Hand-over note after visiting a firm that hires out packaging and pick-and-place cells.

Its cells are rebuilt for every hire, so motors are unbolted, replugged and knocked about all year by whoever is on site. It wants a low-inertia brushless servo motor with a holding brake and a multi-turn absolute encoder, 5,000 a year. This is an upper-middle product: uptime counts for more than price, but it is no special.

- Supply: 460 V drive. 1.61 N m at stall, 4.74 N m peak, 0.99 N m (0.62 kW) at 6000 rpm, in 40 °C air, bolted to an aluminium machine plate.
- Rotor inertia with brake: 0.7 kg cm² at most.
- Brake: holds 4.5 N m without power, releases on 24 V.
- Belt load on the shaft end: 265 N at 1000 rpm, 15 kgf at 6000 rpm, for 20,000 hours.
- Mounting: IEC 60072 flange with 75 mm bolt circle for M5, pilot 60 j6 x 2.5 mm. Shaft end 11 mm, 22.7 mm long, key 4 x 4 x 16.
- Cables: M23 x 1, nine-way power and seventeen-way feedback. The fitter chooses after mounting whether they leave forward, outward or back. The drive reads sine-cosine feedback on a 9 V supply, and an overheating contact.
- Room: 80 mm wide with the cables forward, 135 mm high without cable plugs, 230 mm behind the mounting face. 3.2 kg at most.
- IP50 with oil mist about. Wet cells get a standard 15 x 30 x 7 shaft seal, which must fit later.
- The hire depot must be able to change the encoder or a connector without touching winding or bearings.

We have turning, milling, grinding, presses, laser cutting, welding, winding, potting and painting. Outside we can call on foundries of every sort, forges, extruders, plastic and rubber moulders, sintering and gear shops, board makers and the usual stockists.

**Design reasoning**

**What the hire trade asks of the motor**

The rated point is 0.99 N m × 628 rad/s = 622 W. Two cases size the machine: stall torque sets the heat, and the belt load sets the shaft and bearings. The inertia limit sets the rotor's shape. Rough handling and depot repair decide the joints and plugs.

**A slim rotor, not a short one**

Torque grows with radius squared times length, inertia with the fourth power of radius times length. For a given torque, a slimmer rotor is therefore lighter to turn. I take 32.8 mm over the magnets and a 51 mm stack. At stall the gap carries 1.61 / (2π × 0.0167² × 0.051) = 18 kPa, which a potted winding can sustain.

Core and shaft inside it give 0.22 kg × (13.4 mm)² / 2 = 0.20 kg cm². The magnets, 77 g at about 14.6 mm, add 0.16, the brake armature 0.15, and hub, rings and shaft ends about 0.13. That makes about 0.64. A 40 mm rotor would need only 34 mm of stack, but its core and magnets would rise from 0.36 to 0.54 and break the 0.7 limit.

Eight poles face twelve teeth, which cog every 15 degrees. Two magnet rows offset by 7.5 degrees largely cancel that. A glass-fibre band holds the magnets, and the running gap is 0.35 mm.

**Winding and heat**

Each tooth has 68 turns of 0.45 mm wire, four coils in series to a phase of 4 ohms. Stall needs 2.3 A rms, or 3 × 2.3² × 4 × 1.37 = 87 W in the hot copper. The back voltage at 6000 rpm is 0.70 N m/A × 628 / √3 = 254 V between lines, which leaves room under 460 V.

Segmented teeth would take denser coils but put twelve joints in the magnetic circuit. I keep one-piece laminations of M400-50A, 0.5 mm thick, and wind by needle. Half a million of each sheet a year pays for progressive dies.

The body's 0.06 m² sheds about 43 W at 60 K over the air (12 W/m²K). The rest must leave through the flange, so the plate matters. Epoxy round both winding ends carries heat to the housing and protects the wires from knocks. Three 140 °C switches in series, one on each phase, feed the drive's input.

**A 70 mm square with its corners cut away**

The bolts lie 26.5 mm from the axis each way, so a 70 mm square flange is enough. A plain square body with the same rounded corners would have to shrink to about 49 mm to clear the bolts' washers. Instead the stator housing keeps its 62 mm bore and loses its corners for 43 mm, with 5.1 mm round each bolt axis for a 10 mm washer. The price is a wall of about 1.4 mm between relief and bore, and less at an undercut and at the bore's front chamfer.

This housing is extruded 6061-T6. Die-cast at 1.5 degrees of draft, its 104 mm would taper by 2.7 mm a side, too much for a 4 mm wall. The extrusion also brings the tie-screw passages. It is shrunk over the stack with 0.09 mm of grip, of which 0.02 mm remains when everything is 100 K warmer; the tolerances of bore and stack must be set to keep some.

Flange, brake housing, encoder housing and cover are short and full of bosses, so they are die-cast in A380. Only seats, faces and holes are machined.

**Shaft and bearings**

The belt pulls midway along the shaft end, 26.9 mm ahead of the front bearing's centre, with 88.5 mm between bearings. The front one carries 265 × (1 + 26.9 / 88.5) = 345 N. A 6202 rated at about 7.7 kN lasts over 170,000 hours there, and likewise at 6000 rpm. Heat is the real limit: the inner rings may reach 120 °C. Both bearings therefore have C3 clearance, FKM seals and polyurea grease.

The shaft is 42CrMo4. Bending at the root of the 11 mm end is 265 N × 11.35 mm / 131 mm³ = 23 MPa. Even tripled for the shoulder's notch, that is 69 MPa; the steel bears about 300 MPa in reversed bending unhardened. At peak torque the key presses on its hub with 862 N / (1.5 × 12 mm) = 48 MPa.

The rear 6000 is clamped and fixes the shaft lengthwise, close to brake and encoder, where position matters. The front bearing floats against a wave washer. Ahead of it a 30 mm recess takes the later seal, whose whole width runs on the 15 mm land.

**Holding without backlash**

A spring-applied brake with a splined disc rattles on its spline. I choose a permanent-magnet brake: a flat spring carries the armature, and 24 V cancels the magnet across a 0.2 mm gap. Two pole faces pull with an estimated 720 N. At a friction of 0.3 and a mean radius of 21.1 mm that holds 4.6 N m cold. Hot, the weaker magnet leaves less than the 4.5 N m asked for. The hub sits on two shaft flats, and a nut clamps it free of play.

**Encoder and connectors at the open end**

The encoder sits last, on a 1:10 taper, so that it comes out from the rear. A stamped spring tether keeps it from turning but yields to run-out.

The connectors stand side by side on swivels 36 mm apart. Their 33 mm rims fill 69 mm, inside the body's width. One behind the other and both facing forward, they would need 61 mm between swivels, which puts the end of the rear one's base at 241 mm, past the 230 mm limit. Each swivels 180 degrees, from forward through outward to back.

**Leads that unplug**

A ring-shaped board joins the 24 coil ends, so only three phase leads leave the winding. They and the switch leads pass through windows in the bearing wall and run outside a guard tube round the brake. Phase, brake and switch leads each end in a keyed plug, held by a silicone grommet in the encoder wall. The connectors' pigtails have the sockets, which pass the 12 mm holes under the swivels.

The earth lead has a post and screw of its own. Serrated washers bite through the paint of the encoder housing and the cover, and their screws bond the brake housing and the cover to the earthed encoder housing.

**Building and opening it**

The wound stator is shrunk into its housing and potted. The brake housing follows with rear bearing and brake field, then rotor, front flange, brake hub and nut. Encoder housing, plugs, connectors, encoder and cover close the rear.

To change an encoder, the depot removes the cover, pulls the encoder's plug, the three lead sockets and a bung, and undoes one centre screw and two tether screws. With the cover off, a connector needs four screws and its plugs; the power connector also has its earth screw.

**Check against the brief**

- Stall, peak and rated torque: to be tested; continuous torque depends on heat leaving through the plate.
- Inertia: met as drawn, about 0.64 kg cm²; to be checked again with the stronger brake.
- Brake: missed. It holds 4.6 N m cold, but less than 4.5 hot. A hanging axis could then sink on someone's hands, so I report this to the customer. Before release the brake must be strengthened until it holds 4.5 N m in a test at full working heat, still releases on 24 V and keeps the whole rotor within 0.7 kg cm². The model still has the weaker brake.
- Belt load: met for bearing fatigue and shaft stress. Grease life over 20,000 hours at 120 °C is to be worked out from the bearing maker's curves, then tested; if it falls short, the bearings must run cooler.
- Mounting, shaft end, key and M23 threads: nominal sizes met as given. The pilot's j6 isn't in the model yet and must go on the flange's drawing.
- Cable directions: met.
- Drive signals: met. The bought sine-cosine encoder runs on 7 to 12 V, and the thermal switches end in the feedback connector.
- Room: met, 70 mm wide, 121 mm high and 202 mm long, or 209 mm with the connectors turned back, cable plugs not counted. A plug turned back needs more than the 21 mm then left; the buyer must say whether the 230 mm covers it.
- Mass: met, estimated at 2.4 to 2.75 kg.
- IP50: to be tested. Every housing joint has an O-ring or gasket, but the shaft exit has only the bearing's own seals. If oil mist passes them to the brake, the 15 x 30 x 7 seal must be fitted from the start.
- Later shaft seal: met.
- Depot repair: met for connectors. Freeing the encoder's taper is to be tried, but at 2.9 degrees a side it locks by friction, and the encoder shaft has no thread to jack it off; its maker must add one before release. Changing the brake's field means splitting the motor, and a burnt winding means a new wound housing.
- Knocks and replugging: not shown; blows on the connectors, each on four M3 screws, and repeated plugging are to be tested.
- Cost: not costed.

design.py (build123d, millimetres) builds the pieces and their assembly, and ends with product, the parts list, where each made piece names the folder of its shop programs. Its other words: bodies: what moves as one, the first standing still; joins: how the copies of a body hold; joints: a tree, each at 0 in the pose drawn; holds_by: the pair that keeps a setting, or hand, or load; stops: copies that meet at the end of a range; cables: drawn only; order: each copy with the way it comes from, and how far; show: about six seconds of the product at work; stands: false if it is held, hung or bolted down; mounted: what a wall, door or bench holds; bends: pressed aside as the other moves; in_place: wound, tied or threaded where it sits; carries: the load of its use; yearly: how many are made in a year; spec: the ratings, loads, sizes and flows of such a product; drives: what moves each axis; tools: tool points with their payload. Part 1 of 3:

FILE: design.py
"""Low-inertia brushless servo motor, 70 mm frame, 460 V, with holding brake and multi-turn encoder.

The shaft points to -y and the mounting face is y = 0. A name that ends in _AT is a depth behind that face.
Pieces on the axis are built with z toward the rear and y up; the connectors stand on z = 0 with the mouth toward -y.
"""
from functools import cache
from math import cos, radians, sin, tan

from build123d import *


# Body
SQUARE, CORNER_R = 70, 6
HALF = SQUARE / 2
HOUSING_AT, BRAKE_HOUSING_AT, BRAKE_JOINT_AT, COVER_JOINT_AT, BODY_LENGTH = 9, 113, 142, 186, 202
BORE = 62
SPIGOT_PLAY, SPIGOT_L, LEAD_IN, LEAD_IN_L = 0.04, 6, 0.5, 1.2
SPIGOT_D = BORE - SPIGOT_PLAY
O_RING_BORE, O_RING_CORD = 59, 1.5
GROOVE_D, GROOVE_W, GROOVE_FROM = 59.6, 2, 2
GASKET_T, GASKET_GAP, GASKET_SQUARE, GASKET_WEB = 1, 0.8, 69.8, 3.1
CORNER_SCREWS = 59  # square of the tie screws and the cover screws
STOCK, WALL, CORE_DRAFT, BOSS_DRAFT, CAST_R = 0.5, 3.2, 1.5, 3, 1  # die castings
ROOM, ROOM_R, FLOOR_R = SQUARE - 2 * WALL, 2.1, 0.8
M3, M3_CORE, M3_CLEAR, M4, M4_CORE, M4_CLEAR, M4_SINK_D, M4_SINK = 3, 2.5, 3.4, 4, 3.3, 4.5, 7.5, 4.3
M3_THREAD, M3_DRILL, M4_THREAD, M4_DRILL = 6, 7, 10, 12  # depths of blind tapped holes

# Front flange: IEC 60072 flange 75, for M5 bolts
BOLT_CIRCLE, BOLT_HOLE, BOLT_SINK_D = 75, 5.8, 6.8
PILOT_D, PILOT_H = 60, 2.5
SEAL_D, SEAL_FLOOR_AT = 30, 7.5  # seat for an optional DIN 3760 lip seal 15 x 30 x 7, whose whole width lies on the shaft's 15 mm land
SHOULDER_D, SHOULDER_T = 27, 1  # the seal stops on its front, the wave washer on its back
WAVE_AT = SEAL_FLOOR_AT + SHOULDER_T
FLANGE_SCREW_R, FLANGE_SCREW_ANGLE = 34.8, 30
FRONT_HUB_D, FRONT_HUB_AT, FLANGE_POCKET_D, POCKET_FLOOR, FLANGE_FLOOR, RIB_W = 41, 21.5, 57, 1, 3, 3
LIGHTENING_D, LIGHTENING_R, LIGHTENING_ANGLE = 4.5, 35, 62  # cored in the flange, extruded in the housing

# Stator housing
HOUSING_L = BRAKE_HOUSING_AT - HOUSING_AT
FLUTE_W, FLUTE_DEEP, FLUTE_PITCH, FLUTE_R = 6, 1.6, 22, 0.5
RELIEF_L, RELIEF_W, RELIEF_R = 43, 14, 6.5  # room for an ISO 4762 M5 with its ISO 7089 washer
SPOT_DEEP, SPOT_W, SPOT_R = 0.5, 12.5, 10
STOP_D, STOP_L, STOP_RAMP, STOP_UNDERCUT = 61.2, 3, 1.5, 0.25  # the shoulder that the stator stops on

# Bearings: bore, outside, width
FRONT_BEARING, FRONT_BEARING_AT = (15, 35, 11), 10  # 6202
REAR_BEARING, REAR_BEARING_AT = (10, 26, 8), 100  # 6000
FRONT_RACES, REAR_RACE, BEARING_SEAL_T = (21.4, 29), 15.1, 1
BALLS, BALL_D, BALL_CIRCLE = 8, 6, sum(FRONT_RACES) / 2
WAVE_OD, WAVE_ID, WAVE_T, WAVES, WAVE_BITE = 34.5, 29.5, 0.4, 3, 0.2  # 2.5 high when free, about 40 N as fitted
SHIM_D, SHIM_BORE, SHIM_T = 25.9, 19, 0.2  # picked from 0.1 to 0.35 so that the rear bearing is held without play

# Brake housing
BRAKE_HOUSING_L, BRAKE_HOUSING_DRAFT = BRAKE_JOINT_AT - BRAKE_HOUSING_AT, 1
NOSE_L, NOSE_ROOM_D, NOSE_WALL = 15, 56, 3.5
REAR_HUB_D, REAR_LIP_D, BRAKE_BOSS_D, BRAKE_SINK_D, BRAKE_SINK = 33, 21, 8.5, 6, 3
REGISTER_D, REGISTER_DEEP, LAND_W, BRAKE_ROOM_D = 63.5, 2.6, 10, 51.6
TIE_BOSS, JOINT_BOSS_W, JOINT_SCREW_R, JOINT_SCREW_ANGLE = 9.3, 6, 29, 22
JOINT_SCREWS = (2 * JOINT_SCREW_R * cos(radians(JOINT_SCREW_ANGLE)), 2 * JOINT_SCREW_R * sin(radians(JOINT_SCREW_ANGLE)))
POWER_SIDE, SIGNAL_SIDE, BRAKE_SIDE = 315, 225, 45  # angles of the three lead ways
LEAD_WAYS = (POWER_SIDE, BRAKE_SIDE, SIGNAL_SIDE)
NOSE_WINDOW = (22.5, 7.5, 20)  # radius, width and arc of the lead windows in the bearing wall
WALL_WINDOW = (8, 13.6, 2.5)  # width, length and corner radius of those in the encoder wall, which pass the plugs
LEAD_WAY_R, SLACK_R, LEAD_D, THIN_LEAD_D = 26.4, 34, 1.5, 1.1  # the leads lie between the brake and its housing, and bow into its corners
GROMMET_GRIP, GROMMET_RIM, GROMMET_BEAD = 0.4, 1, 0.5
LEAD_PLUG, LEAD_PITCH, COLLAR, SILO, SILO_L, SOCKET_L = (4.4, 9.8, 17), 3, 0.5, 2.2, 7, 7  # three ways in a row

# Encoder housing and cover
ENCODER_HOUSING_AT, COVER_AT = BRAKE_JOINT_AT + GASKET_GAP, COVER_JOINT_AT + GASKET_GAP
ENCODER_HOUSING_L, ENCODER_HOUSING_DRAFT, TOP_R = COVER_JOINT_AT - ENCODER_HOUSING_AT, 0.75, 2
REGISTER_L = REGISTER_DEEP + GASKET_GAP
ENCODER_WALL, WALL_RECESS_D, WALL_HOLE_D, WALL_HUB_D, WALL_HUB_H = 3, 52, 11.5, 21, 5.5
DUST_SEAL, DUST_SEAL_DEEP = (8, 15, 3), 4.2  # between brake and encoder
POST_R, POST_D, POST_H = 23, 7.5, 8  # two posts for the tether and one for the earth lug
POSTS = [(POST_R, 0), (0, POST_R), (-POST_R, 0)]
COVER_BOSS, TOP_RIB_W, LEAD_HOLE_D = 8.5, 5.4, 12
BUSH_L, BUSH_RIM_D, POWER_THROAT, SIGNAL_THROAT = 4, 17.9, 4.4, 3.6  # the bushes that grip the leads under the swivels and centre their bases
COVER_L, COVER_DRAFT, COVER_EDGE_R = BODY_LENGTH - COVER_AT, 1.5, 1.5
COVER_FLOOR, COVER_CORNER, COVER_SINK_D, COVER_GRIP, COVER_HOLE = 2.5, 10, 6.8, 9.9, 3.8
LIP_W, LIP_T, LIP_H, LIP_FACE = 3, 2.5, 2.5, ROOM / 2 - 0.5

# Stator: twelve teeth, 68 turns of 0.45 each, four in series to a phase (4 ohms)
# With the magnets at 120 C it gives 1.62 N m at an amplitude of 3.2 A, for 87 W in the copper, and 4.9 N m at 10.4 A
TEETH, SHEET_T, SHEETS, STACK_AT = 12, 0.5, 102, 30  # both cores are stacked to height, 51 to 51.5
STACK_L, TOOTH_PITCH = SHEETS * SHEET_T, 360 / TEETH
STACK_MIDDLE, STACK_END = STACK_AT + STACK_L / 2, STACK_AT + STACK_L
STATOR_D, STATOR_BORE = BORE + 0.09, 34  # shrink fit, still 0.02 tight when 100 K warmer
TOOTH_W, TOOTH_ROOT, TOOTH_NECK, TOOTH_TIP, SLOT_MOUTH, SLOT_R = 4.8, 27.5, 18.7, 17.8, 2.2, 0.5
STATOR_PIN_D, STATOR_PIN_L, STATOR_PIN_HOLE, STATOR_PIN_SUNK, STACK_NOTCH = 3, 5, 2.98, 0.1, (3.2, 1.4)
STATOR_PIN_AT = STACK_END - 4  # it guides the stack's notch from below while the stack drops in
LINER_T, LINER_OVER, WEDGE_T = 0.25, 3, 0.5
INSULATOR_D, SADDLE_H, CAP_FROM, CAP_POST_H = 60.8, 3.5, 17.4, 6
PEG_D, PEG_L, PEG_R, STANDOFF_D, STANDOFF_H = 2, 3, 28.8, 2.2, 10.5
COIL_FROM, COIL_TO, NEEDLE_LANE, END_TURN = 19, 27.2, 2, 6.4  # the lane between two coils passes a 1.2 mm needle
TERMINAL_D, TERMINAL_SEAT, TERMINAL_R, TERMINAL_SUNK, TERMINAL_L, WIRE_D = 1, 0.92, 28.9, 3, 9.5, 0.5
RING_D, RING_BORE, RING_T, RING_AT = 61, 24, 1.6, STACK_END + STANDOFF_H
TERMINAL_HOLE, LEAD_HOLE, LEAD_PAD_R, RING_BAY = 1.3, 1.3, 15, (13, 12, 2 * TOOTH_PITCH)
PHASE_PADS = [POWER_SIDE + (k - 0.75) * TOOTH_PITCH for k in range(3)]
SWITCH, SWITCH_R, SLEEVE_T, SLEEVE_FROM = (5, 8, 2.4), 21.7, 0.4, 17.5
SWITCH_ANGLES = [k * TOOTH_PITCH for k in (6, 7, 8)]  # one on each phase
FRONT_POTTING_L, REAR_POTTING_L, POTTING_SKIN, LEAD_BEND = 7.8, 14.5, 0.6, 3.3 * LEAD_D

# Rotor: eight poles in two rows
POLES, MAGNET_L, SKEW = 8, 25.4, 7.5
CORE_BORE, CORE_D, CORE_RIB_W, CORE_RIB_H = 16, 26.8, 0.8, 0.6
CORE_TAB, CORE_KEYWAY, CORE_KEYWAY_AT, CORE_KEYWAY_DEEP = (2.9, 1), (3, 62), 59, 1.2
MAGNET_T, MAGNET_EDGE, MAGNET_ARC, BAND_T, BAND_OVER = 3, 1.2, 40.5, 0.25, 3  # 590 kA/m against them at peak torque; they bear 800 at 140 C
ROTOR_D = CORE_D + 2 * MAGNET_T
BALANCE_T, BALANCE_BORE, BALANCE_HOLE, BALANCE_HOLES, BALANCE_R = 4, 15.98, 2.5, 8, 12.2  # the rear ring is pressed up to the core, wherever that ends

# Shaft: IEC 60072 end 11, with a DIN 6885 keyway 4 x 4 x 16
END_D, END_L, END_CHAMFER = 11, 22.7, 0.6
KEY, KEY_AT, KEY_DEEP, KEY_ANGLE = (4, 4, 16), -11.5, 2.5, 215
HUB_FLATS_AF, FLATS_AT, FLATS_RUN_OUT, FLATS_PLAY = 8.5, 122, 4, 0.2  # two flats drive the brake hub; its round bore centres it, and the nut clamps it free of backlash
FLATS_AF = HUB_FLATS_AF - FLATS_PLAY
COLLAR_D, CORE_SEAT_D, NECK_D, HUB_SEAT_D = 19, CORE_BORE + 0.02, 13, 9.98
KNURL_PITCH, KNURL_DEEP = 0.5, 0.12  # straight knurl DIN 82 RAA on the core's seat, drawn plain: its crests rise to about 16.2 and grip the punched bores
KNURL_FROM, KNURL_TO = STACK_AT - BALANCE_T / 2, STACK_END + BALANCE_T  # the plain land behind it starts the core square
NUT_THREAD, NUT_PITCH, NUT_AF, NUT_H, THREAD_FROM, THREAD_TO = 10, 0.75, 16, 5, 136.5, 143.5
UNDERCUT_D, UNDERCUT_W = 8.8, 2
BEARING_GRIP, KEY_GRIP = 0.01, 0.02  # bearing seats m5, keyway P9
TAPER_AT, TAPER_L, TAPER_D, TAPER_END_D = 149.4, 10, 8, 7  # 1:10
SHAFT_END_AT = TAPER_AT + TAPER_L

# Permanent-magnet brake, drawn released: its two pole faces pull with 720 N, and hold 4.6 N m at a friction of 0.3
BRAKE_AT, BRAKE_D, FIELD_L, FIELD_BORE, BRAKE_SCREW_R = 109, 50, 20, 21, 20
INNER_POLE_D, OUTER_POLE_D, POLE_FACE, POLE_RELIEF, BYPASS_GAP = 33, 44, (35, 41), 0.5, 0.2
FIELD_BACK, BRAKE_MAGNET_BORE, BRAKE_MAGNET_L, POLE_T = 5, 37, 1.5, 3.5
OUTER_POLE_AT = BRAKE_AT + FIELD_BACK + BRAKE_MAGNET_L
BRAKE_COIL_AT, BRAKE_COIL_L, OUTLET = OUTER_POLE_AT + POLE_T, FIELD_L - FIELD_BACK - BRAKE_MAGNET_L - 2 * POLE_T, (6, 6, 4)
BRAKE_GAP, ARMATURE_D, ARMATURE_T, FLAT_SPRING_T = 0.2, 49, 3.5, 0.3
HUB_NECK_D, HUB_D, HUB_T, RIVET_R, RIVET_D = 15, 44, 4, 18, 3
GUARD_AT, GUARD_L, GUARD_D, GUARD_T = 123.5, 14, 51, 0.48  # keeps the leads off the armature
ARMATURE_AT = BRAKE_AT + FIELD_L + BRAKE_GAP
HUB_AT = REAR_BEARING_AT + REAR_BEARING[2]
NUT_AT = ARMATURE_AT + ARMATURE_T + FLAT_SPRING_T + HUB_T

# Encoder and its tether
TETHER_AT, TETHER_T, TETHER_D, TETHER_BORE, SLOT_L, EYE_WEB = ENCODER_HOUSING_AT + POST_H, 0.3, 21, 14, 6.4, 1.8
ARM_W, ARM_ANGLE, ARM_ENDS, ARM_R = 1, 45, (3, 11), 0.4
ENCODER_SCREW, ENCODER_SCREW_CLEAR, ENCODER_SCREW_R, ENCODER_SCREW_ANGLE = 2.5, 2.7, 14.5, 165
ENCODER_PAD, ENCODER_D, ENCODER_BASE_L, ENCODER_L, ENCODER_SKIN, ACCESS_D = 1.5, 37, 10, 31, 1, 8
ENCODER_AT = TETHER_AT + TETHER_T + ENCODER_PAD
QUILL_D, QUILL_L, DISC_D, DISC_T, BOARD_T, BOARD_LEVELS = 11, 17, 27, 1, 1.2, (15.5, 24)
PLUG, PLUG_Y, PLUG_PITCH, SOCKET_H = (11, 3, 4), 10, 1.25, 3
LUG_D, LUG_T, LUG_L, SERRATED_WASHER, PLAIN_WASHER = 6, 0.8, 10, (6, 3.2, 0.4), (7, 3.2, 0.5)

# Rotatable right-angle connectors
SWIVEL_AT, SWIVEL_X = 164, 18
BASE_W, BASE_H, BASE_R, FOOT_H, BASE_SCREWS, NOTCH_R = 32, 10.5, 3, 3, 26, 3.1
ELBOW_NECK_D, BARREL_Z, ELBOW_W, ELBOW_TOP, ELBOW_TOP_W, SKIRT_Z, NECK_TOP = 30, 33, 28.5, 51, 15, 20, 29
ELBOW_BACK, ELBOW_BACK_R, ELBOW_FRONT, CAP_SEAM, CAP_SCREW_Y = 16.5, 12.5, 25, 5, 10
ELBOW_FALL, ELBOW_CROWN, ELBOW_EDGE_R = 1.8, 1.5, 3
GRIP_LINES, GRIP_LINE_D, BOSS_Y, BOSS_D, ARROW_Y, ARROW_R, MARK_DEEP = (0.56, 0.63, 0.7, 0.77, 0.84), 0.6, -2, 7, -18, 2.2, 0.3
RIM_D, RIM_L, RIM_GROOVE, SHANK_D, BARREL_D, BARREL_L = 33, 4.5, 0.8, 24, 29, 4
PLUG_THREAD, PLUG_THREAD_L, MOUTH_D, MOUTH_L, MOUTH_BORE = 23, 8, 21.4, 3, 19.5  # M23 x 1 quick-lock for the drive's cables, slimmer than the barrel behind it
MOUTH = ELBOW_FRONT + RIM_L + BARREL_L + PLUG_THREAD_L + MOUTH_L
JOURNAL_D, WAY_D, CRIMP_ROOM_D, INSERT_BACK, INSERT_FACE, PIN_BACK, CRIMP_WALL = 24, 18, 22.5, 22, 35, 18, 0.4
BASE_SEAL, SWIVEL_SEAL, SWIVEL_SEAL_Z = 22, 21.5, 7.5  # O-ring bores


def polar(radius, angle):
    return radius * cos(radians(angle)), radius * sin(radians(angle))


POWER_PINS = [polar(6, a) for a in (180, 120, 60, 0)]  # U, V, W, earth
BRAKE_PINS = [(0, 0), (0, -4)]
SPARE_WAYS = [polar(6, a) for a in (225, 315)] + [(0, -7)]
SIGNAL_PINS = [polar(6.5, 90 + k * 360 / 11) for k in range(11)] + [polar(3.3, 54 + k * 72) for k in range(5)] + [(0, 0)]

UP = (Align.CENTER, Align.CENTER, Align.MIN)
DOWN = (Align.CENTER, Align.CENTER, Align.MAX)
FLIP = Rot(180, 0, 0)


def level(z):
    return Plane.XY.offset(z)


def facing_front(z):
    return Plane((0, 0, z), x_dir=(-1, 0, 0), z_dir=(0, 0, -1))


def section(*points):
    """A half section to revolve about z: (radius, z), or (radius, z, fillet)."""
    with BuildSketch(Plane.XZ) as half:
        Polygon(*[p[:2] for p in points], align=None)
        for p in points:
            if len(p) == 3:
                fillet(half.vertices().sort_by_distance((p[0], p[1], 0))[0], p[2])
    return half.sketch


def annulus(outside, inside, plane=Plane.XY):
    with BuildSketch(plane) as ring:
        Circle(outside / 2)
        Circle(inside / 2, mode=Mode.SUBTRACT)
    return ring.sketch


def circles(diameter, places, plane=Plane.XY):
    with BuildSketch(plane) as pattern:
        with Locations(*places):
            Circle(diameter / 2)
    return pattern.sketch


def grid(width, height):
    return [(sx * width / 2, sy * height / 2) for sx, sy in ((1, 1), (-1, 1), (-1, -1), (1, -1))]


def around(radius, count, start=0):
    return [polar(radius, start + k * 360 / count) for k in range(count)]


BOLTS = around(BOLT_CIRCLE / 2, 4, 45)
FLANGE_SCREWS = around(FLANGE_SCREW_R, 4, FLANGE_SCREW_ANGLE)
LIGHTENING = around(LIGHTENING_R, 4, LIGHTENING_ANGLE)
CORNERS = grid(CORNER_SCREWS, CORNER_SCREWS)
BRAKE_SCREWS = around(BRAKE_SCREW_R, 4)
ENCODER_SCREWS = around(ENCODER_SCREW_R, 2, ENCODER_SCREW_ANGLE)
PEGS = around(PEG_R, 3, 90)
TERMINALS = around(TERMINAL_R, 2 * TEETH, TOOTH_PITCH / 4)
CONNECTOR_SCREWS = [(side * SWIVEL_X + x, SWIVEL_AT + y) for side in (-1, 1) for x, y in grid(BASE_SCREWS, BASE_SCREWS)]


def lead_windows(plane, radius, width, arc, sides=(POWER_SIDE, SIGNAL_SIDE)):
    with BuildSketch(plane) as windows:
        for side in sides:
            with BuildLine(mode=Mode.PRIVATE):
                middle = CenterArc((0, 0), radius, side - arc / 2, arc)
            SlotArc(middle, width)
    return windows.sketch


def wall_windows(plane, grow=0, sides=LEAD_WAYS):
    width, length, radius = WALL_WINDOW
    with BuildSketch(plane) as windows:
        with Locations(*[Location(polar(LEAD_WAY_R, side), side) for side in sides]):
            RectangleRounded(width + 2 * grow, length + 2 * grow, radius + grow)
    return windows.sketch


def cored_room(plane, depth, angle, corner, ribs):
    """The room in a square casting, less its corner bosses and its ribs (x, y, width, height, radius)."""
    with BuildPart() as room:
        with BuildSketch(plane) as outline:
            Rectangle(ROOM, ROOM)
            with GridLocations(SQUARE, SQUARE, 2, 2):
                RectangleRounded(2 * corner, 2 * corner, corner - (SQUARE - CORNER_SCREWS) / 2, mode=Mode.SUBTRACT)
            for x, y, width, height, radius in ribs:
                with Locations((x, y)):
                    RectangleRounded(width, height, radius, mode=Mode.SUBTRACT)
            fillet([v for v in outline.vertices() if max(abs(v.X), abs(v.Y)) > ROOM / 2 - 0.01], ROOM_R)
        extrude(amount=depth)
        draft(room.faces().filter_by(Axis.Z, reverse=True), plane, angle)
        fillet(room.edges().group_by(Axis(plane.origin, plane.z_dir))[-1], FLOOR_R)
    return room.part


# ---------------------------------------------------------------- housings

def front_flange_casting():
    pilot, spigot, hub, pocket, seat, seal = PILOT_D / 2 + STOCK, BORE / 2 + STOCK, FRONT_HUB_D / 2, FLANGE_POCKET_D / 2, FRONT_BEARING[1] / 2, SEAL_D / 2
    nose, spigot_end, shoulder = -PILOT_H - STOCK, HOUSING_AT + SPIGOT_L, SHOULDER_D / 2 - STOCK
    with BuildPart() as casting:
        with BuildSketch(level(-STOCK)):
            RectangleRounded(SQUARE, SQUARE, CORNER_R)
        extrude(amount=HOUSING_AT + 2 * STOCK, taper=CORE_DRAFT)
        # Pilot, spigot and bearing hub
        revolve(section((0, nose), (pilot, nose), (pilot + 0.15, 0), (spigot + 0.2, HOUSING_AT), (spigot, spigot_end), (hub + 0.15, spigot_end), (hub, FRONT_HUB_AT), (0, FRONT_HUB_AT)), Axis.Z)
        revolve(section((hub + 0.15, spigot_end), (hub + 0.8, POCKET_FLOOR, CAST_R), (pocket - 0.65, POCKET_FLOOR, CAST_R), (pocket, spigot_end)), Axis.Z, mode=Mode.SUBTRACT)
        with BuildSketch(level(0)):
            with PolarLocations((hub + pocket) / 2, 4, 45):
                Rectangle(pocket - hub + 2, RIB_W)
        extrude(amount=HOUSING_AT + 2, taper=BOSS_DRAFT)
        # Cored bores and holes
        revolve(section((0, nose), (seal - 0.3, nose), (seal - 0.8, SEAL_FLOOR_AT - STOCK), (shoulder, SEAL_FLOOR_AT - STOCK), (shoulder + 0.2, WAVE_AT + STOCK),
                        (seat - 0.85, WAVE_AT + STOCK), (seat - 0.3, FRONT_HUB_AT), (0, FRONT_HUB_AT)), Axis.Z, mode=Mode.SUBTRACT)
        for size, places in ((BOLT_HOLE, BOLTS), (M4_CLEAR, FLANGE_SCREWS)):
            with Locations(*[(x, y, -STOCK) for x, y in places]):
                Cone(size / 2 - 0.75, size / 2 - 0.25, HOUSING_AT + 2 * STOCK, align=UP, mode=Mode.SUBTRACT)
        with Locations(*[(x, y, FLANGE_FLOOR) for x, y in LIGHTENING]):
            Cone(LIGHTENING_D / 2 - 0.2, LIGHTENING_D / 2 + 0.2, HOUSING_AT + STOCK - FLANGE_FLOOR, align=UP, mode=Mode.SUBTRACT)
    return casting.part


def spigot_line(face, way):
    """The turned line of a spigot with its O-ring groove, from the tip to the face that it stands on."""
    r, groove = SPIGOT_D / 2, GROOVE_D / 2
    line = [(r - LEAD_IN, SPIGOT_L), (r, SPIGOT_L - LEAD_IN_L), (r, GROOVE_FROM + GROOVE_W), (groove, GROOVE_FROM + GROOVE_W), (groove, GROOVE_FROM), (r, GROOVE_FROM), (r, 0)]
    return [(radius, face + way * z) for radius, z in line]


def make_front_flange():
    pilot, seat, seal = PILOT_D / 2, FRONT_BEARING[1] / 2, SEAL_D / 2
    with BuildPart() as flange:
        add(front_flange_casting())
        # Rear face and spigot
        revolve(section(*spigot_line(HOUSING_AT, 1), (SQUARE, HOUSING_AT), (SQUARE, HOUSING_AT + SPIGOT_L)), Axis.Z, mode=Mode.SUBTRACT)
        # Mounting face, pilot, seal recess, shoulder and bearing seat
        revolve(section((SQUARE, 0), (pilot, 0), (pilot, LEAD_IN - PILOT_H), (pilot - LEAD_IN, -PILOT_H), (seal + 0.3, -PILOT_H), (seal, 0.3 - PILOT_H), (seal, SEAL_FLOOR_AT),
                        (SHOULDER_D / 2, SEAL_FLOOR_AT), (SHOULDER_D / 2, WAVE_AT), (seat, WAVE_AT), (seat, FRONT_HUB_AT - LEAD_IN), (seat + LEAD_IN, FRONT_HUB_AT),
                        (0, FRONT_HUB_AT), (0, -2 * PILOT_H), (SQUARE, -2 * PILOT_H)), Axis.Z, mode=Mode.SUBTRACT)
        with Locations(*[Location((x, y, 0), (180, 0, 0)) for x, y in BOLTS]):
            CounterSinkHole(BOLT_HOLE / 2, BOLT_SINK_D / 2, counter_sink_angle=90)
        with Locations(*[Location((x, y, 0), (180, 0, 0)) for x, y in FLANGE_SCREWS]):
            CounterBoreHole(M4_CLEAR / 2, M4_SINK_D / 2, M4_SINK)
    return flange.part


def housing_profile(bore):
    """The extruded section: two flutes a side, and a passage for a tie screw in each corner."""
    with BuildSketch() as profile:
        RectangleRounded(SQUARE, SQUARE, CORNER_R)
        with GridLocations(SQUARE, FLUTE_PITCH, 2, 2):
            Rectangle(2 * FLUTE_DEEP, FLUTE_W, mode=Mode.SUBTRACT)
        fillet([v for v in profile.vertices() if abs(v.Y) < FLUTE_PITCH], FLUTE_R)
        Circle(bore / 2, mode=Mode.SUBTRACT)
        with Locations(*CORNERS):
            Circle(M4_CLEAR / 2, mode=Mode.SUBTRACT)
        with Locations(*LIGHTENING):
            Circle(LIGHTENING_D / 2, mode=Mode.SUBTRACT)
    return profile.sketch


def housing_bore_line():
    """From the rear: lead-in, stator seat, undercut and stop, front seat, lead-in."""
    r, stop = BORE / 2, STACK_AT - HOUSING_AT
    return [(r + LEAD_IN, HOUSING_L), (r, HOUSING_L - LEAD_IN_L), (r, stop + STOP_RAMP), (r + STOP_UNDERCUT, stop + LEAD_IN), (r + STOP_UNDERCUT, stop), (STOP_D / 2, stop),
            (STOP_D / 2, stop - STOP_L), (r, stop - STOP_L - STOP_RAMP), (r, LEAD_IN_L), (r + LEAD_IN, 0)]


def make_stator_housing():
    with BuildPart() as housing:
        extrude(housing_profile(STOP_D - STOCK), HOUSING_L)
        revolve(section(*housing_bore_line(), (0, 0), (0, HOUSING_L)), Axis.Z, mode=Mode.SUBTRACT)
        extrude(circles(STATOR_PIN_HOLE, [(0, STATOR_PIN_AT - HOUSING_AT)], Plane.XZ), HALF, mode=Mode.SUBTRACT)
        # Corner reliefs for the mounting bolts, with the tie screws' seats at their ends
        for width, radius, depth in ((RELIEF_W, RELIEF_R, RELIEF_L), (SPOT_W, SPOT_R, RELIEF_L + SPOT_DEEP)):
            with BuildSketch():
                with GridLocations(SQUARE, SQUARE, 2, 2):
                    RectangleRounded(2 * width, 2 * width, radius)
            extrude(amount=depth, mode=Mode.SUBTRACT)
        extrude(circles(M4_SINK_D, CORNERS, level(RELIEF_L)), SPOT_DEEP + M4_SINK, mode=Mode.SUBTRACT)
        extrude(circles(M4, FLANGE_SCREWS), M4_THREAD, mode=Mode.SUBTRACT)
        extrude(circles(M4_CORE, FLANGE_SCREWS), M4_DRILL, mode=Mode.SUBTRACT)
    return housing.part


def brake_housing_casting():
    rear, floor = BRAKE_HOUSING_L + STOCK, NOSE_WALL - NOSE_L
    brake_seat, bearing_floor = BRAKE_AT - BRAKE_HOUSING_AT + STOCK, REAR_BEARING_AT - SHIM_T - BRAKE_HOUSING_AT + STOCK
    spigot, nose, room, seat, lip = BORE / 2 + STOCK, SPIGOT_D / 2 - LEAD_IN, NOSE_ROOM_D / 2, REAR_BEARING[1] / 2, REAR_LIP_D / 2
    bosses = [(x, y, SQUARE - JOINT_SCREWS[0] + JOINT_BOSS_W, JOINT_BOSS_W, JOINT_BOSS_W / 2 - 0.1) for x, y in grid(SQUARE, JOINT_SCREWS[1])]
    with BuildPart() as core:
        add(cored_room(facing_front(rear), rear + NOSE_L, CORE_DRAFT, TIE_BOSS, bosses))
        revolve(section((0, rear), (SQUARE, rear), (SQUARE, NOSE_WALL), (room, NOSE_WALL, CAST_R), (room - 0.6, floor, CAST_R), (0, floor)), Axis.Z, mode=Mode.INTERSECT)
    with BuildPart() as casting:
        with BuildSketch(facing_front(rear)):
            RectangleRounded(SQUARE, SQUARE, CORNER_R)
        extrude(amount=rear + STOCK, taper=BRAKE_HOUSING_DRAFT)
        # The nose reaches into the stator housing and carries the bearing wall
        revolve(section((0, 0), (spigot + 0.2, 0), (spigot, -SPIGOT_L), (nose, -SPIGOT_L), (nose - 0.25, -NOSE_L, CAST_R), (0, -NOSE_L)), Axis.Z)
        add(core.part, mode=Mode.SUBTRACT)
        # Lands for the register, above and below
        with BuildSketch(level(0)):
            with GridLocations(0, ROOM, 1, 2):
                RectangleRounded(LAND_W, 2.6, CAST_R)
        extrude(amount=rear, taper=CORE_DRAFT)
        # Bearing hub with the four bosses that the brake stands on
        with BuildSketch(level(floor)) as hub:
            Circle(REAR_HUB_D / 2)
            for angle in (0, 90):
                SlotCenterToCenter(2 * BRAKE_SCREW_R, BRAKE_BOSS_D, rotation=angle)
            fillet([v for v in hub.vertices() if Vector(v).length < REAR_HUB_D / 2 + 0.1], CAST_R)
        extrude(amount=brake_seat - floor, taper=BOSS_DRAFT)
        revolve(section((0, brake_seat), (seat - 0.3, brake_seat), (seat - 0.75, bearing_floor), (lip + 0.2, bearing_floor), (lip, -NOSE_L), (0, -NOSE_L)), Axis.Z, mode=Mode.SUBTRACT)
        extrude(lead_windows(facing_front(floor), *NOSE_WINDOW), NOSE_WALL, taper=2 * BOSS_DRAFT, mode=Mode.SUBTRACT)
    return casting.part


def make_brake_housing():
    brake_seat, bearing_floor, ledge = BRAKE_AT - BRAKE_HOUSING_AT, REAR_BEARING_AT - SHIM_T - BRAKE_HOUSING_AT, BRAKE_HOUSING_L - REGISTER_DEEP
    seat, register, brake = REAR_BEARING[1] / 2, REGISTER_D / 2, BRAKE_ROOM_D / 2
    with BuildPart() as housing:
        add(brake_housing_casting())
        # Front face and spigot
        revolve(section(*spigot_line(0, -1), (SQUARE, 0), (SQUARE, -SPIGOT_L)), Axis.Z, mode=Mode.SUBTRACT)
        # Rear face, register, brake seat and bearing seat
        revolve(section((SQUARE, BRAKE_HOUSING_L), (register + 0.3, BRAKE_HOUSING_L), (register, BRAKE_HOUSING_L - 0.3), (register, ledge), (brake, ledge), (brake, brake_seat), (seat + LEAD_IN, brake_seat),
                        (seat, brake_seat - LEAD_IN), (seat, bearing_floor), (0, bearing_floor), (0, BRAKE_HOUSING_L + 1), (SQUARE, BRAKE_HOUSING_L + 1)), Axis.Z, mode=Mode.SUBTRACT)
        extrude(circles(M3_CLEAR, BRAKE_SCREWS), -NOSE_L, mode=Mode.SUBTRACT)
        extrude(circles(BRAKE_SINK_D, BRAKE_SCREWS, level(-NOSE_L)), BRAKE_SINK, mode=Mode.SUBTRACT)
        extrude(circles(M4, CORNERS), M4_THREAD, mode=Mode.SUBTRACT)
        extrude(circles(M4_CORE, CORNERS), M4_DRILL, mode=Mode.SUBTRACT)
        extrude(circles(M3, grid(*JOINT_SCREWS), level(ledge)), -M3_THREAD - 1, mode=Mode.SUBTRACT)
        extrude(circles(M3_CORE, grid(*JOINT_SCREWS), level(ledge)), -M3_DRILL - 1, mode=Mode.SUBTRACT)
    return housing.part


def wall_window_cores():
    with BuildPart() as cores:
        extrude(wall_windows(level(ENCODER_WALL)), -ENCODER_WALL - REGISTER_L - STOCK, taper=2 * BOSS_DRAFT)
    return cores.part


def encoder_housing_casting():
    rear, front, spigot, recess = ENCODER_HOUSING_L + STOCK, -REGISTER_L - STOCK, REGISTER_D / 2 + STOCK, WALL_RECESS_D / 2
    top_stock = STOCK + ENCODER_HOUSING_L * tan(radians(ENCODER_HOUSING_DRAFT)) / 2
    ribs = [(side * (SWIVEL_X - BASE_SCREWS / 2), HALF, TOP_RIB_W, 2 * COVER_BOSS, 2) for side in (-1, 1)]
    with BuildPart() as casting:
        with BuildSketch(facing_front(rear)) as outline:
            with Locations((0, top_stock / 2)):
                Rectangle(SQUARE, SQUARE + top_stock)
            fillet(outline.vertices().group_by(Axis.Y)[0], CORNER_R)
            fillet(outline.vertices().group_by(Axis.Y)[-1], TOP_R)
        extrude(amount=rear + STOCK, taper=ENCODER_HOUSING_DRAFT)
        revolve(section((0, 0), (spigot + 0.2, 0), (spigot, front), (0, front)), Axis.Z)
        revolve(section((0, 0), (recess - 0.3, 0, CAST_R), (recess, front), (0, front)), Axis.Z, mode=Mode.SUBTRACT)
        add(cored_room(facing_front(rear), rear - ENCODER_WALL, CORE_DRAFT, COVER_BOSS, ribs), mode=Mode.SUBTRACT)
        extrude(circles(POST_D, POSTS, level(ENCODER_WALL)), POST_H + STOCK - ENCODER_WALL, taper=2 * BOSS_DRAFT)
        # Hub with the cored seat of the dust seal
        extrude(circles(WALL_HUB_D, [(0, 0)], level(ENCODER_WALL)), WALL_HUB_H - ENCODER_WALL, taper=2 * BOSS_DRAFT)
        seat, hole, floor = DUST_SEAL[1] / 2, WALL_HOLE_D / 2, DUST_SEAL_DEEP - STOCK
        revolve(section((0, 0), (seat - 0.3, 0), (seat - 0.7, floor), (hole, floor), (hole + 0.2, WALL_HUB_H), (0, WALL_HUB_H)), Axis.Z, mode=Mode.SUBTRACT)
        add(wall_window_cores(), mode=Mode.SUBTRACT)
    return casting.part


def make_encoder_housing():
    spigot, top = (REGISTER_D - SPIGOT_PLAY) / 2, Plane.XZ.offset(-HALF)
    screws = [(x, y - ENCODER_HOUSING_AT) for x, y in CONNECTOR_SCREWS]
    with BuildPart() as housing:
        add(encoder_housing_casting())
        # Front face and spigot, rear face, connector face
        revolve(section((SQUARE, 0), (spigot, 0), (spigot, LEAD_IN - REGISTER_L), (spigot - LEAD_IN, -REGISTER_L), (0, -REGISTER_L), (0, -2 * REGISTER_L), (SQUARE, -2 * REGISTER_L)), Axis.Z, mode=Mode.SUBTRACT)
        seat = DUST_SEAL[1] / 2
        revolve(section((0, 0), (seat + LEAD_IN, 0), (seat, LEAD_IN), (seat, DUST_SEAL_DEEP), (0, DUST_SEAL_DEEP)), Axis.Z, mode=Mode.SUBTRACT)
        split(bisect_by=level(ENCODER_HOUSING_L), keep=Keep.BOTTOM)
        split(bisect_by=top, keep=Keep.TOP)
        extrude(circles(M3_CLEAR, grid(*JOINT_SCREWS), level(ENCODER_WALL)), -ENCODER_WALL - REGISTER_L, mode=Mode.SUBTRACT)
        # The posts are spot-faced and stay bare, for the earth lug and the tether
        extrude(circles(POST_D - STOCK, POSTS, level(POST_H)), STOCK, mode=Mode.SUBTRACT)
        extrude(circles(M3, POSTS), POST_H, mode=Mode.SUBTRACT)
        extrude(circles(M3, CORNERS, level(ENCODER_HOUSING_L)), -M3_THREAD, mode=Mode.SUBTRACT)
        extrude(circles(M3_CORE, CORNERS, level(ENCODER_HOUSING_L)), -M3_DRILL, mode=Mode.SUBTRACT)
        extrude(circles(LEAD_HOLE_D, [(side * SWIVEL_X, SWIVEL_AT - ENCODER_HOUSING_AT) for side in (-1, 1)], top), COVER_BOSS, mode=Mode.SUBTRACT)
        extrude(circles(M3, screws, top), M3_THREAD, mode=Mode.SUBTRACT)
        extrude(circles(M3_CORE, screws, top), M3_DRILL, mode=Mode.SUBTRACT)
    return housing.part


def make_rear_cover():
    deep, rib = COVER_L - COVER_FLOOR, 2 * (HALF - LIP_FACE + LIP_T + 0.5)
    ribs = [(side * HALF, 0, rib, LIP_W + 1, CAST_R) for side in (-1, 1)] + [(x, y, LIP_W + 1, rib, CAST_R) for x, y in grid(2 * SWIVEL_X, SQUARE)]
    with BuildPart() as cover:
        with BuildSketch():
            RectangleRounded(GASKET_SQUARE, GASKET_SQUARE, CORNER_R)
        extrude(amount=COVER_L, taper=COVER_DRAFT)
        fillet(cover.edges().group_by(Axis.Z)[-1], COVER_EDGE_R)
        add(cored_room(Plane.XY, deep, BOSS_DRAFT, COVER_CORNER, ribs), mode=Mode.SUBTRACT)
        # The six ribs end in lips that centre it in the encoder housing
        with BuildSketch(facing_front(0)):
            with GridLocations(2 * LIP_FACE - LIP_T, 0, 2, 1):
                RectangleRounded(LIP_T, LIP_W, 0.6)
            with GridLocations(2 * SWIVEL_X, 2 * LIP_FACE - LIP_T, 2, 2):
                RectangleRounded(LIP_W, LIP_T, 0.6)
        extrude(amount=LIP_H, taper=2 * BOSS_DRAFT)
        extrude(circles(COVER_SINK_D, CORNERS, facing_front(COVER_L)), COVER_L - COVER_GRIP, taper=BOSS_DRAFT, mode=Mode.SUBTRACT)
        with Locations(*CORNERS):
            Cone(COVER_HOLE / 2 + 0.4, COVER_HOLE / 2, COVER_GRIP, align=UP, mode=Mode.SUBTRACT)
    return cover.part


def make_housing_gasket():
    """A narrow frame, so that the screws squeeze it and still draw the spigot down on bare metal."""
    with BuildPart() as gasket:
        with BuildSketch():
            RectangleRounded(GASKET_SQUARE, GASKET_SQUARE, CORNER_R)
            offset(amount=-GASKET_WEB, mode=Mode.SUBTRACT)
        extrude(amount=GASKET_T)
    return gasket.part


def make_cover_gasket():
    eye = M3_CLEAR / 2 + GASKET_WEB
    with BuildPart() as gasket:
        with BuildSketch():
            RectangleRounded(GASKET_SQUARE, GASKET_SQUARE, CORNER_R)
        extrude(amount=GASKET_T)
        with BuildSketch() as opening:
            Rectangle(GASKET_SQUARE - 2 * GASKET_WEB, GASKET_SQUARE - 2 * GASKET_WEB)
            with GridLocations(CORNER_SCREWS + 2 * eye, CORNER_SCREWS + 2 * eye, 2, 2):
                RectangleRounded(4 * eye, 4 * eye, eye, mode=Mode.SUBTRACT)
            fillet([v for v in opening.vertices() if max(abs(v.X), abs(v.Y)) > CORNER_SCREWS / 2 + 1], 1)
        extrude(amount=GASKET_T, mode=Mode.SUBTRACT)
        with Locations(*CORNERS):
            Hole(M3_CLEAR / 2)
    return gasket.part


def make_lead_grommet():
    """Holds a plug in a window of the encoder wall, and closes the window against the brake's dust."""
    length, grip = ENCODER_WALL + REGISTER_L, GROMMET_GRIP / 2
    bead = grip - length * tan(radians(2 * BOSS_DRAFT)) + GROMMET_BEAD
    with BuildPart() as grommet:
        extrude(wall_windows(Plane.XY, grip, [0]), length, taper=2 * BOSS_DRAFT)
        # Rim behind the wall, bead in front of it
        extrude(wall_windows(Plane.XY, GROMMET_RIM, [0]), -GROMMET_RIM)
        extrude(wall_windows(level(length), bead, [0]), GROMMET_RIM, taper=30)
        with BuildSketch():
            with Locations((LEAD_WAY_R, 0)):
                RectangleRounded(*LEAD_PLUG[:2], 0.8)
        extrude(amount=2 * length, both=True, mode=Mode.SUBTRACT)
    return grommet.part


def silos(plane, key):
    """Two square silos and a round one, whose place tells the three plugs apart."""
    with BuildSketch(plane) as row:
        for way in (-1, 0, 1):
            with Locations((0, way * LEAD_PITCH)):
                Circle(SILO / 2) if way == key else Rectangle(SILO, SILO)
    return row.sketch


def make_lead_plug(key):
    """On the motor's leads. Its collar bears on the grommet when the socket is pushed on."""
    width, length, height = LEAD_PLUG
    with BuildPart() as plug:
        with BuildSketch():
            RectangleRounded(width, length, 0.8)
        extrude(amount=height)
        with BuildSketch(level(REGISTER_L + ENCODER_WALL + GROMMET_RIM)):
            RectangleRounded(width + 2 * COLLAR, length + 2 * COLLAR, 0.8 + COLLAR)
        extrude(amount=1.5, taper=15)
        extrude(silos(level(height), key), -SILO_L, mode=Mode.SUBTRACT)
        # Nose for the socket's latch
        with Locations((width / 2, 0, height - 2)):
            Box(1, 2, 1.2)
    return plug.part


def make_lead_socket(key):
    """On a connector's pigtail; it passes the hole under the swivel."""
    width, length, _ = LEAD_PLUG
    with BuildPart() as socket:
        with BuildSketch():
            RectangleRounded(width, length, 0.8)
        extrude(amount=SOCKET_L)
        extrude(silos(Plane.XY, key), -SILO_L)
        with BuildSketch(Plane.XZ):
            with Locations((width / 2, 0)):
                Polygon((0, 4), (0, 2.5), (0.7, 2.5), (0.7, -2.7), (0.1, -2.7), (0.7, -4), (1.4, -4), (1.4, 4), align=None)
        extrude(amount=1.5, both=True)
    return socket.part


# ---------------------------------------------------------------- stator

def slot_side():
    """One side of the slot that lies on +x: mouth, neck of the tooth, root of the tooth, middle of the yoke."""
    neck, root = (Vector(u, TOOTH_W / 2).rotate(Axis.Z, -TOOTH_PITCH / 2) for u in (TOOTH_NECK, TOOTH_ROOT))
    return [(TOOTH_TIP, -SLOT_MOUTH / 2), (neck.X, neck.Y), (root.X, root.Y), (TOOTH_ROOT / cos(radians(TOOTH_PITCH / 2)), 0)]


@cache
def slot_outline():
    side = slot_side()
    with BuildSketch() as slot:
        Polygon(*side, *[(x, -y) for x, y in side[-2::-1]], align=None)
        fillet([v for v in slot.vertices() if v.X > TOOTH_TIP + 0.1], SLOT_R)
    return slot.sketch


def make_stator_lamination():
    # One ring for all twelve teeth, wound by needle
    with BuildPart() as lamination:
        with BuildSketch():
            Circle(STATOR_D / 2)
            Circle(STATOR_BORE / 2, mode=Mode.SUBTRACT)
            slot = slot_outline()
            with PolarLocations(0, TEETH, TOOTH_PITCH / 2):
                add(slot, mode=Mode.SUBTRACT)
            with PolarLocations(STATOR_BORE / 2, TEETH, TOOTH_PITCH / 2):
                Rectangle(3, SLOT_MOUTH, mode=Mode.SUBTRACT)
            with Locations((0, -BORE / 2)):
                RectangleRounded(STACK_NOTCH[0], 2 * STACK_NOTCH[1], SHEET_T / 2, mode=Mode.SUBTRACT)
            with Locations(*PEGS):
                Circle(PEG_D / 2, mode=Mode.SUBTRACT)
        extrude(amount=SHEET_T)
    return lamination.part


def make_slot_liner():
    with BuildPart() as liner:
        with BuildSketch():
            add(slot_outline())
            offset(amount=-LINER_T, mode=Mode.SUBTRACT)
            with Locations((TOOTH_TIP, 0)):
                Rectangle(2, SLOT_MOUTH + 0.2, mode=Mode.SUBTRACT)
        extrude(amount=STACK_L + 2 * LINER_OVER)
    return liner.part


@cache
def make_slot_divider():
    """Pushed down the needle's lane after winding: its web parts the two phases to the tips of their end turns, its foot closes the slot."""
    tip, neck, _, floor = slot_side()
    with BuildPart() as divider:
        with BuildSketch():
            add(slot_outline())
            offset(amount=-LINER_T)
            with Locations((neck[0], 0)):
                Rectangle(WEDGE_T, TOOTH_ROOT, align=(Align.MAX, Align.CENTER), mode=Mode.INTERSECT)
                Rectangle(floor[0] - neck[0] - 1.2 * LINER_T, LINER_T, align=(Align.MIN, Align.CENTER))
        extrude(amount=STACK_L + 2 * END_TURN)
    return divider.part


@cache
def make_end_insulator():
    """One ring for each end of the stack, pegged into it."""
    lean = END_TURN * tan(radians(1))
    with BuildPart() as insulator:
        # The outer wall follows the slots' floors
        Cone(INSULATOR_D / 2, INSULATOR_D / 2 - lean, END_TURN, align=UP)
        with BuildSketch():
            RegularPolygon(TOOTH_ROOT, TEETH, major_radius=False, rotation=TOOTH_PITCH / 2)
        extrude(amount=END_TURN, taper=-1, mode=Mode.SUBTRACT)
        # On each tooth a saddle turns the wire, and a post keeps the end turn from the rotor
        with BuildPart(mode=Mode.PRIVATE) as tooth:
            with BuildSketch(Plane.YZ.offset(CAP_FROM + 0.5)) as saddle:
                Trapezoid(TOOTH_W - 0.1, SADDLE_H, 88, align=(Align.CENTER, Align.MIN))
                fillet(saddle.vertices().group_by(Axis.Y)[-1], 1.2)
            extrude(amount=TOOTH_ROOT - CAP_FROM)
            with BuildSketch():
                with Locations(((CAP_FROM + TOOTH_NECK) / 2, 0)):
                    Rectangle(TOOTH_NECK - CAP_FROM, TOOTH_W)
            extrude(amount=CAP_POST_H, taper=1)
        with PolarLocations(0, TEETH):
            add(tooth.part)
        # Pegs, standoffs for the connection ring, holes for the terminals, and a way past the stator pin
        extrude(circles(PEG_D, PEGS), -PEG_L)
        extrude(circles(STANDOFF_D, around(TERMINAL_R, TEETH // 2), level(END_TURN)), STANDOFF_H - END_TURN, taper=2)
        extrude(circles(TERMINAL_SEAT, TERMINALS, level(END_TURN)), -TERMINAL_SUNK, mode=Mode.SUBTRACT)
        with BuildSketch():
            with Locations((0, -BORE / 2)):
                RectangleRounded(STACK_NOTCH[0] + 0.4, 2 * STACK_NOTCH[1], 0.5)
        extrude(amount=END_TURN, taper=-1, mode=Mode.SUBTRACT)
    return insulator.part


def make_terminal():
    with BuildPart() as terminal:
        Cylinder(TERMINAL_D / 2, TERMINAL_L, align=UP)
        chamfer(terminal.edges().group_by(Axis.Z)[-1], 0.3)
    return terminal.part


@cache
def coil_outside():
    gap = NEEDLE_LANE / 2 / cos(radians(TOOTH_PITCH / 2))
    with BuildPart() as coil:
        for u in (COIL_FROM, COIL_TO):
            with BuildSketch(Plane.YZ.offset(u)):
                with Locations((0, STACK_L / 2)):
                    RectangleRounded(2 * (u * tan(radians(TOOTH_PITCH / 2)) - gap), STACK_L + 2 * END_TURN, 3)
        loft(ruled=True)
        # The needle lays start and finish over the wall and wraps them round their terminals
        for side in (-1, 1):
            start, end = Vector(COIL_TO - 1.2, side * TOOTH_W / 2), Vector(polar(TERMINAL_R, side * TOOTH_PITCH / 4))
            extrude(circles(2 * WIRE_D, [start], level(STACK_L + END_TURN)), 2 * WIRE_D, both=True)
            with BuildSketch(level(STACK_L + END_TURN + WIRE_D / 2)):
                SlotCenterPoint((start + end) / 2, end, WIRE_D)
            extrude(amount=WIRE_D)
            extrude(circles(TERMINAL_D + 2 * WIRE_D, [end], level(STACK_L + END_TURN)), 3 * WIRE_D)
    return coil.part


def make_coil():
    with BuildPart() as coil:
        add(coil_outside())
        with BuildSketch(Plane.YZ):
            with Locations((0, STACK_L / 2)):
                RectangleRounded(TOOTH_W + 2 * LINER_T, STACK_L + 2 * SADDLE_H, SADDLE_H - LINER_OVER)
        extrude(amount=TOOTH_ROOT, mode=Mode.SUBTRACT)
        extrude(circles(TERMINAL_D, [TERMINALS[0], TERMINALS[-1]], level(STACK_L)), STANDOFF_H, mode=Mode.SUBTRACT)
    return coil.part


@cache
def make_connection_ring():
    with BuildPart() as ring:
        extrude(annulus(RING_D, RING_BORE), RING_T)
        # The bay keeps the thermal switches' leads away from the copper
        extrude(lead_windows(Plane.XY, *RING_BAY, SWITCH_ANGLES[1:2]), RING_T, mode=Mode.SUBTRACT)
        with Locations(*TERMINALS):
            Hole(TERMINAL_HOLE / 2)
        with Locations(*[polar(LEAD_PAD_R, angle) for angle in PHASE_PADS]):
            Hole(LEAD_HOLE / 2)
    return ring.part


def make_thermal_switch():
    with BuildPart() as switch:
        with Locations((SWITCH_R, 0, SLEEVE_T)):
            Box(*SWITCH, align=UP)
        fillet(switch.edges().filter_by(Axis.Z), 1)
    return switch.part


def sleeve_block(inset=0):
    with BuildPart() as block:
        with Locations((SLEEVE_FROM, 0, inset)):
            Box(SWITCH_R + SWITCH[0] / 2 + SLEEVE_T - SLEEVE_FROM - inset, *[size + 2 * (SLEEVE_T - inset) for size in SWITCH[1:]], align=(Align.MIN, Align.CENTER, Align.MIN))
    return block.part


def make_switch_sleeve():
    """Reinforced insulation between the winding and the feedback circuit; it opens away from the coil."""
    with BuildPart() as sleeve:
        add(sleeve_block())
        add(sleeve_block(SLEEVE_T), mode=Mode.SUBTRACT)
    return sleeve.part


def beside(radius, side, offset):
    """A place in a lead way, so far to the side of its middle."""
    place = Vector(radius, offset).rotate(Axis.Z, side)
    return place.X, place.Y


def phase_run(k):
    """A phase lead lies on the connection ring, then turns into the window of the bearing wall: pad, start of the bend, window; heights from the stack's end."""
    height = STANDOFF_H + RING_T + LEAD_D / 2 + 0.15
    pad, window = Vector(*polar(LEAD_PAD_R, PHASE_PADS[k]), height), Vector(*beside(NOSE_WINDOW[0], POWER_SIDE, (k - 1) * LEAD_PITCH), height)
    return pad, window - (window - pad).normalized() * LEAD_BEND, window + Vector(0, 0, LEAD_BEND)

def potting(*outline):
    """Resin round one end of the winding, poured under vacuum round a mandrel; it also fills the slots."""
    with BuildPart() as resin:
        revolve(section(*outline), Axis.Z)
        with BuildPart(mode=Mode.PRIVATE) as slot:
            with BuildSketch():
                add(slot_outline())
                offset(amount=LINER_T)
            extrude(amount=LINER_OVER)
        with PolarLocations(0, TEETH, TOOTH_PITCH / 2):
            add(slot.part, mode=Mode.SUBTRACT)
            add(make_slot_divider().moved(Pos(0, 0, -STACK_L - END_TURN)), mode=Mode.SUBTRACT)
        add(make_end_insulator(), mode=Mode.SUBTRACT)
    return resin.part


def make_front_potting():
    bore, stop = STATOR_BORE / 2, STOP_D / 2
    with BuildPart() as resin:
        add(potting((bore, 0), (stop, 0), (stop, STOP_L), (BORE / 2, STOP_L + STOP_RAMP), (BORE / 2, FRONT_POTTING_L), (bore, FRONT_POTTING_L)))
        with PolarLocations(0, TEETH):
            add(coil_outside().moved(FLIP), mode=Mode.SUBTRACT)
    return resin.part


def make_rear_potting():
    """It buries the end turns, the terminals and the connection ring, so that nothing live lies open to the brake's dust."""
    bore, neck, step = STATOR_BORE / 2, RING_BORE / 2 - POTTING_SKIN, END_TURN + SLEEVE_T
    with BuildPart() as resin:
        add(potting((bore, 0), (BORE / 2, 0), (BORE / 2, REAR_POTTING_L), (neck, REAR_POTTING_L), (neck, step), (bore, step)))
        with PolarLocations(0, TEETH):
            add(coil_outside().moved(Pos(0, 0, -STACK_L)), mode=Mode.SUBTRACT)
        extrude(circles(TERMINAL_HOLE, TERMINALS, level(END_TURN - TERMINAL_SUNK)), TERMINAL_L, mode=Mode.SUBTRACT)
        with Locations((0, 0, STANDOFF_H)):
            add(make_connection_ring(), mode=Mode.SUBTRACT)
        with Locations(*[Location((0, 0, END_TURN), angle) for angle in SWITCH_ANGLES]):
            add(sleeve_block(), mode=Mode.SUBTRACT)
        extrude(lead_windows(level(step), RING_BAY[0], RING_BAY[1] - 2 * POTTING_SKIN, RING_BAY[2], SWITCH_ANGLES[1:2]), REAR_POTTING_L, mode=Mode.SUBTRACT)
        for k in range(3):
            pad, bend, window = phase_run(k)
            with BuildLine():
                Line(pad, bend)
                TangentArc(bend, window, tangent=bend - pad)
            with BuildSketch(Plane(pad, z_dir=bend - pad)):
                Circle(LEAD_D / 2 + 0.05)
            sweep(mode=Mode.SUBTRACT)
    return resin.part


# ---------------------------------------------------------------- rotor

def shaft_steps():
    """Diameter, from and to of each length of the shaft ahead of the taper."""
    collar, core = FRONT_BEARING_AT + FRONT_BEARING[2], STACK_AT - BALANCE_T
    neck = STACK_END + BALANCE_T + 3
    return [(END_D, -END_L, 0), (FRONT_BEARING[0] + BEARING_GRIP, 0, collar), (COLLAR_D, collar, core), (CORE_SEAT_D, core, neck), (NECK_D, neck, REAR_BEARING_AT),
            (REAR_BEARING[0] + BEARING_GRIP, REAR_BEARING_AT, HUB_AT), (HUB_SEAT_D, HUB_AT, THREAD_FROM - UNDERCUT_W), (UNDERCUT_D, THREAD_FROM - UNDERCUT_W, THREAD_FROM),
            (NUT_THREAD, THREAD_FROM, THREAD_TO), (TAPER_D, THREAD_TO, TAPER_AT)]


def shaft_keyways():
    """Width, length, middle, radius of the shaft and depth: output key, the rotor core's tabs."""
    return [(KEY[0] - KEY_GRIP, KEY[2], KEY_AT, END_D / 2, KEY_DEEP), (*CORE_KEYWAY, CORE_KEYWAY_AT, CORE_BORE / 2, CORE_KEYWAY_DEEP)]


def make_shaft():
    steps = shaft_steps()
    with BuildPart() as shaft:
        revolve(section((0, -END_L), *[(d / 2, z) for d, *ends in steps for z in ends], (TAPER_END_D / 2, SHAFT_END_AT), (0, SHAFT_END_AT)), Axis.Z)
        for z, size in ((-END_L, END_CHAMFER), (0, LEAD_IN), (steps[3][2], LEAD_IN), (THREAD_TO, END_CHAMFER), (SHAFT_END_AT, 0.3)):
            chamfer(shaft.edges().filter_by(GeomType.CIRCLE).filter_by_position(Axis.Z, z - 0.01, z + 0.01).sort_by(SortBy.RADIUS)[-1], size)
        with BuildSketch(Plane.YZ):
            with Locations(*[(side * (FLATS_AF + COLLAR_D) / 2, FLATS_AT - FLATS_RUN_OUT) for side in (-1, 1)]):
                RectangleRounded(COLLAR_D, SHAFT_END_AT - FLATS_AT, FLATS_RUN_OUT, align=(Align.CENTER, Align.MIN))
        extrude(amount=NUT_THREAD, both=True, mode=Mode.SUBTRACT)
        for width, length, middle, radius, deep in shaft_keyways():
            with BuildSketch(Plane.YZ.offset(radius - deep)):
                with Locations((0, middle)):
                    SlotOverall(length, width, rotation=90)
            extrude(amount=width, mode=Mode.SUBTRACT)
        with Locations(Location((0, 0, -END_L), (180, 0, 0))):
            CounterSinkHole(M4 / 2, M4 / 2 + 0.6, M4_THREAD, 60)
            Hole(M4_CORE / 2, M4_DRILL)
        with Locations((0, 0, SHAFT_END_AT)):
            CounterSinkHole(M3 / 2, M3 / 2 + 0.4, M3_THREAD, 60)
            Hole(M3_CORE / 2, M3_DRILL)
    return shaft.part


def make_rotor_lamination():
    with BuildPart() as lamination:
        with BuildSketch():
            Circle(CORE_D / 2)
            with PolarLocations(CORE_D / 2, POLES, 180 / POLES):
                RectangleRounded(2 * CORE_RIB_H, CORE_RIB_W, 0.25)
            Circle(CORE_BORE / 2, mode=Mode.SUBTRACT)
            # The tab keys it to the shaft half the skew off a pole, so the rear half of the core is the same sheet turned over
            with PolarLocations(CORE_BORE / 2, 1, SKEW / 2):
                RectangleRounded(2 * CORE_TAB[1], CORE_TAB[0], SHEET_T / 2)
        extrude(amount=SHEET_T)
    return lamination.part


def make_magnet():
    seat, half = CORE_D / 2, MAGNET_ARC / 2
    with BuildPart() as magnet:
        with BuildSketch():
            with BuildLine():
                crown = ThreePointArc(polar(seat + MAGNET_EDGE, -half), (seat + MAGNET_T, 0), polar(seat + MAGNET_EDGE, half))
                back = ThreePointArc(polar(seat, half), (seat, 0), polar(seat, -half))
                Line(crown @ 1, back @ 0)
                Line(back @ 1, crown @ 0)
            make_face()
        extrude(amount=MAGNET_L, dir=(0, 0, 1))
    return magnet.part


def make_magnet_band():
    """Glass tape, wound wet: its epoxy also fills the valleys between the magnets' crowns."""
    magnet = make_magnet()
    with BuildPart() as band:
        extrude(annulus(ROTOR_D + 2 * BAND_T, ROTOR_D + 0.02), STACK_L / 2 + BAND_OVER, both=True)
        for row in (0, 1):
            extrude(annulus(ROTOR_D + 2 * BAND_T, CORE_D + 2 * MAGNET_EDGE + 0.4, level(row - 0.5)), (2 * row - 1) * (MAGNET_L - 1))
            with Locations((0, 0, (row - 1) * MAGNET_L)):
                with PolarLocations(0, POLES, row * SKEW):
                    add(magnet, mode=Mode.SUBTRACT)
    return band.part


def make_balance_ring():
    with BuildPart() as ring:
        extrude(annulus(ROTOR_D - 0.1, BALANCE_BORE), BALANCE_T)
        chamfer(ring.edges().filter_by(GeomType.CIRCLE).group_by(Axis.Z)[-1], 0.3)
        with PolarLocations(BALANCE_R, BALANCE_HOLES):
            Hole(BALANCE_HOLE / 2)
    return ring.part


def make_key(width, height, length):
    with BuildPart() as key:
        with BuildSketch(Plane.YZ):
            SlotOverall(length, width, rotation=90)
        extrude(amount=height)
    return key.part


# ---------------------------------------------------------------- bearings and small standard parts

def make_bearing_ring(outside, inside, width, ball=0):
    with BuildPart() as ring:
        extrude(annulus(outside, inside), width)
        chamfer(ring.edges().filter_by(GeomType.CIRCLE), 0.3)
        if ball:
            with Locations((0, 0, width / 2)):
                Torus(BALL_CIRCLE / 2, ball / 2 + 0.02, mode=Mode.SUBTRACT)
    return ring.part


def make_bearing_balls():
    with BuildPart() as balls:
        extrude(annulus(BALL_CIRCLE + 2, BALL_CIRCLE - 2), 0.5, both=True)
        with PolarLocations(BALL_CIRCLE / 2, BALLS):
            Sphere(BALL_D / 2)
    return balls.part


def make_bearing_seal():
    with BuildPart() as seal:
        extrude(annulus(FRONT_RACES[1], FRONT_RACES[0] + 0.1), BEARING_SEAL_T / 2, both=True)
    return seal.part


def make_wave_washer():
    swing = (FRONT_BEARING_AT - WAVE_AT + WAVE_BITE - WAVE_T) / 2
    rims = [Edge.make_spline([Vector(*polar(d / 2, a), swing * (1 + cos(radians(WAVES * a)))) for a in range(0, 360, 15)], periodic=True, parameters=list(range(25))) for d in (WAVE_ID, WAVE_OD)]
    with BuildPart() as washer:
        add(Solid.extrude(Face.make_surface_from_curves(*rims), (0, 0, WAVE_T)))
    return washer.part
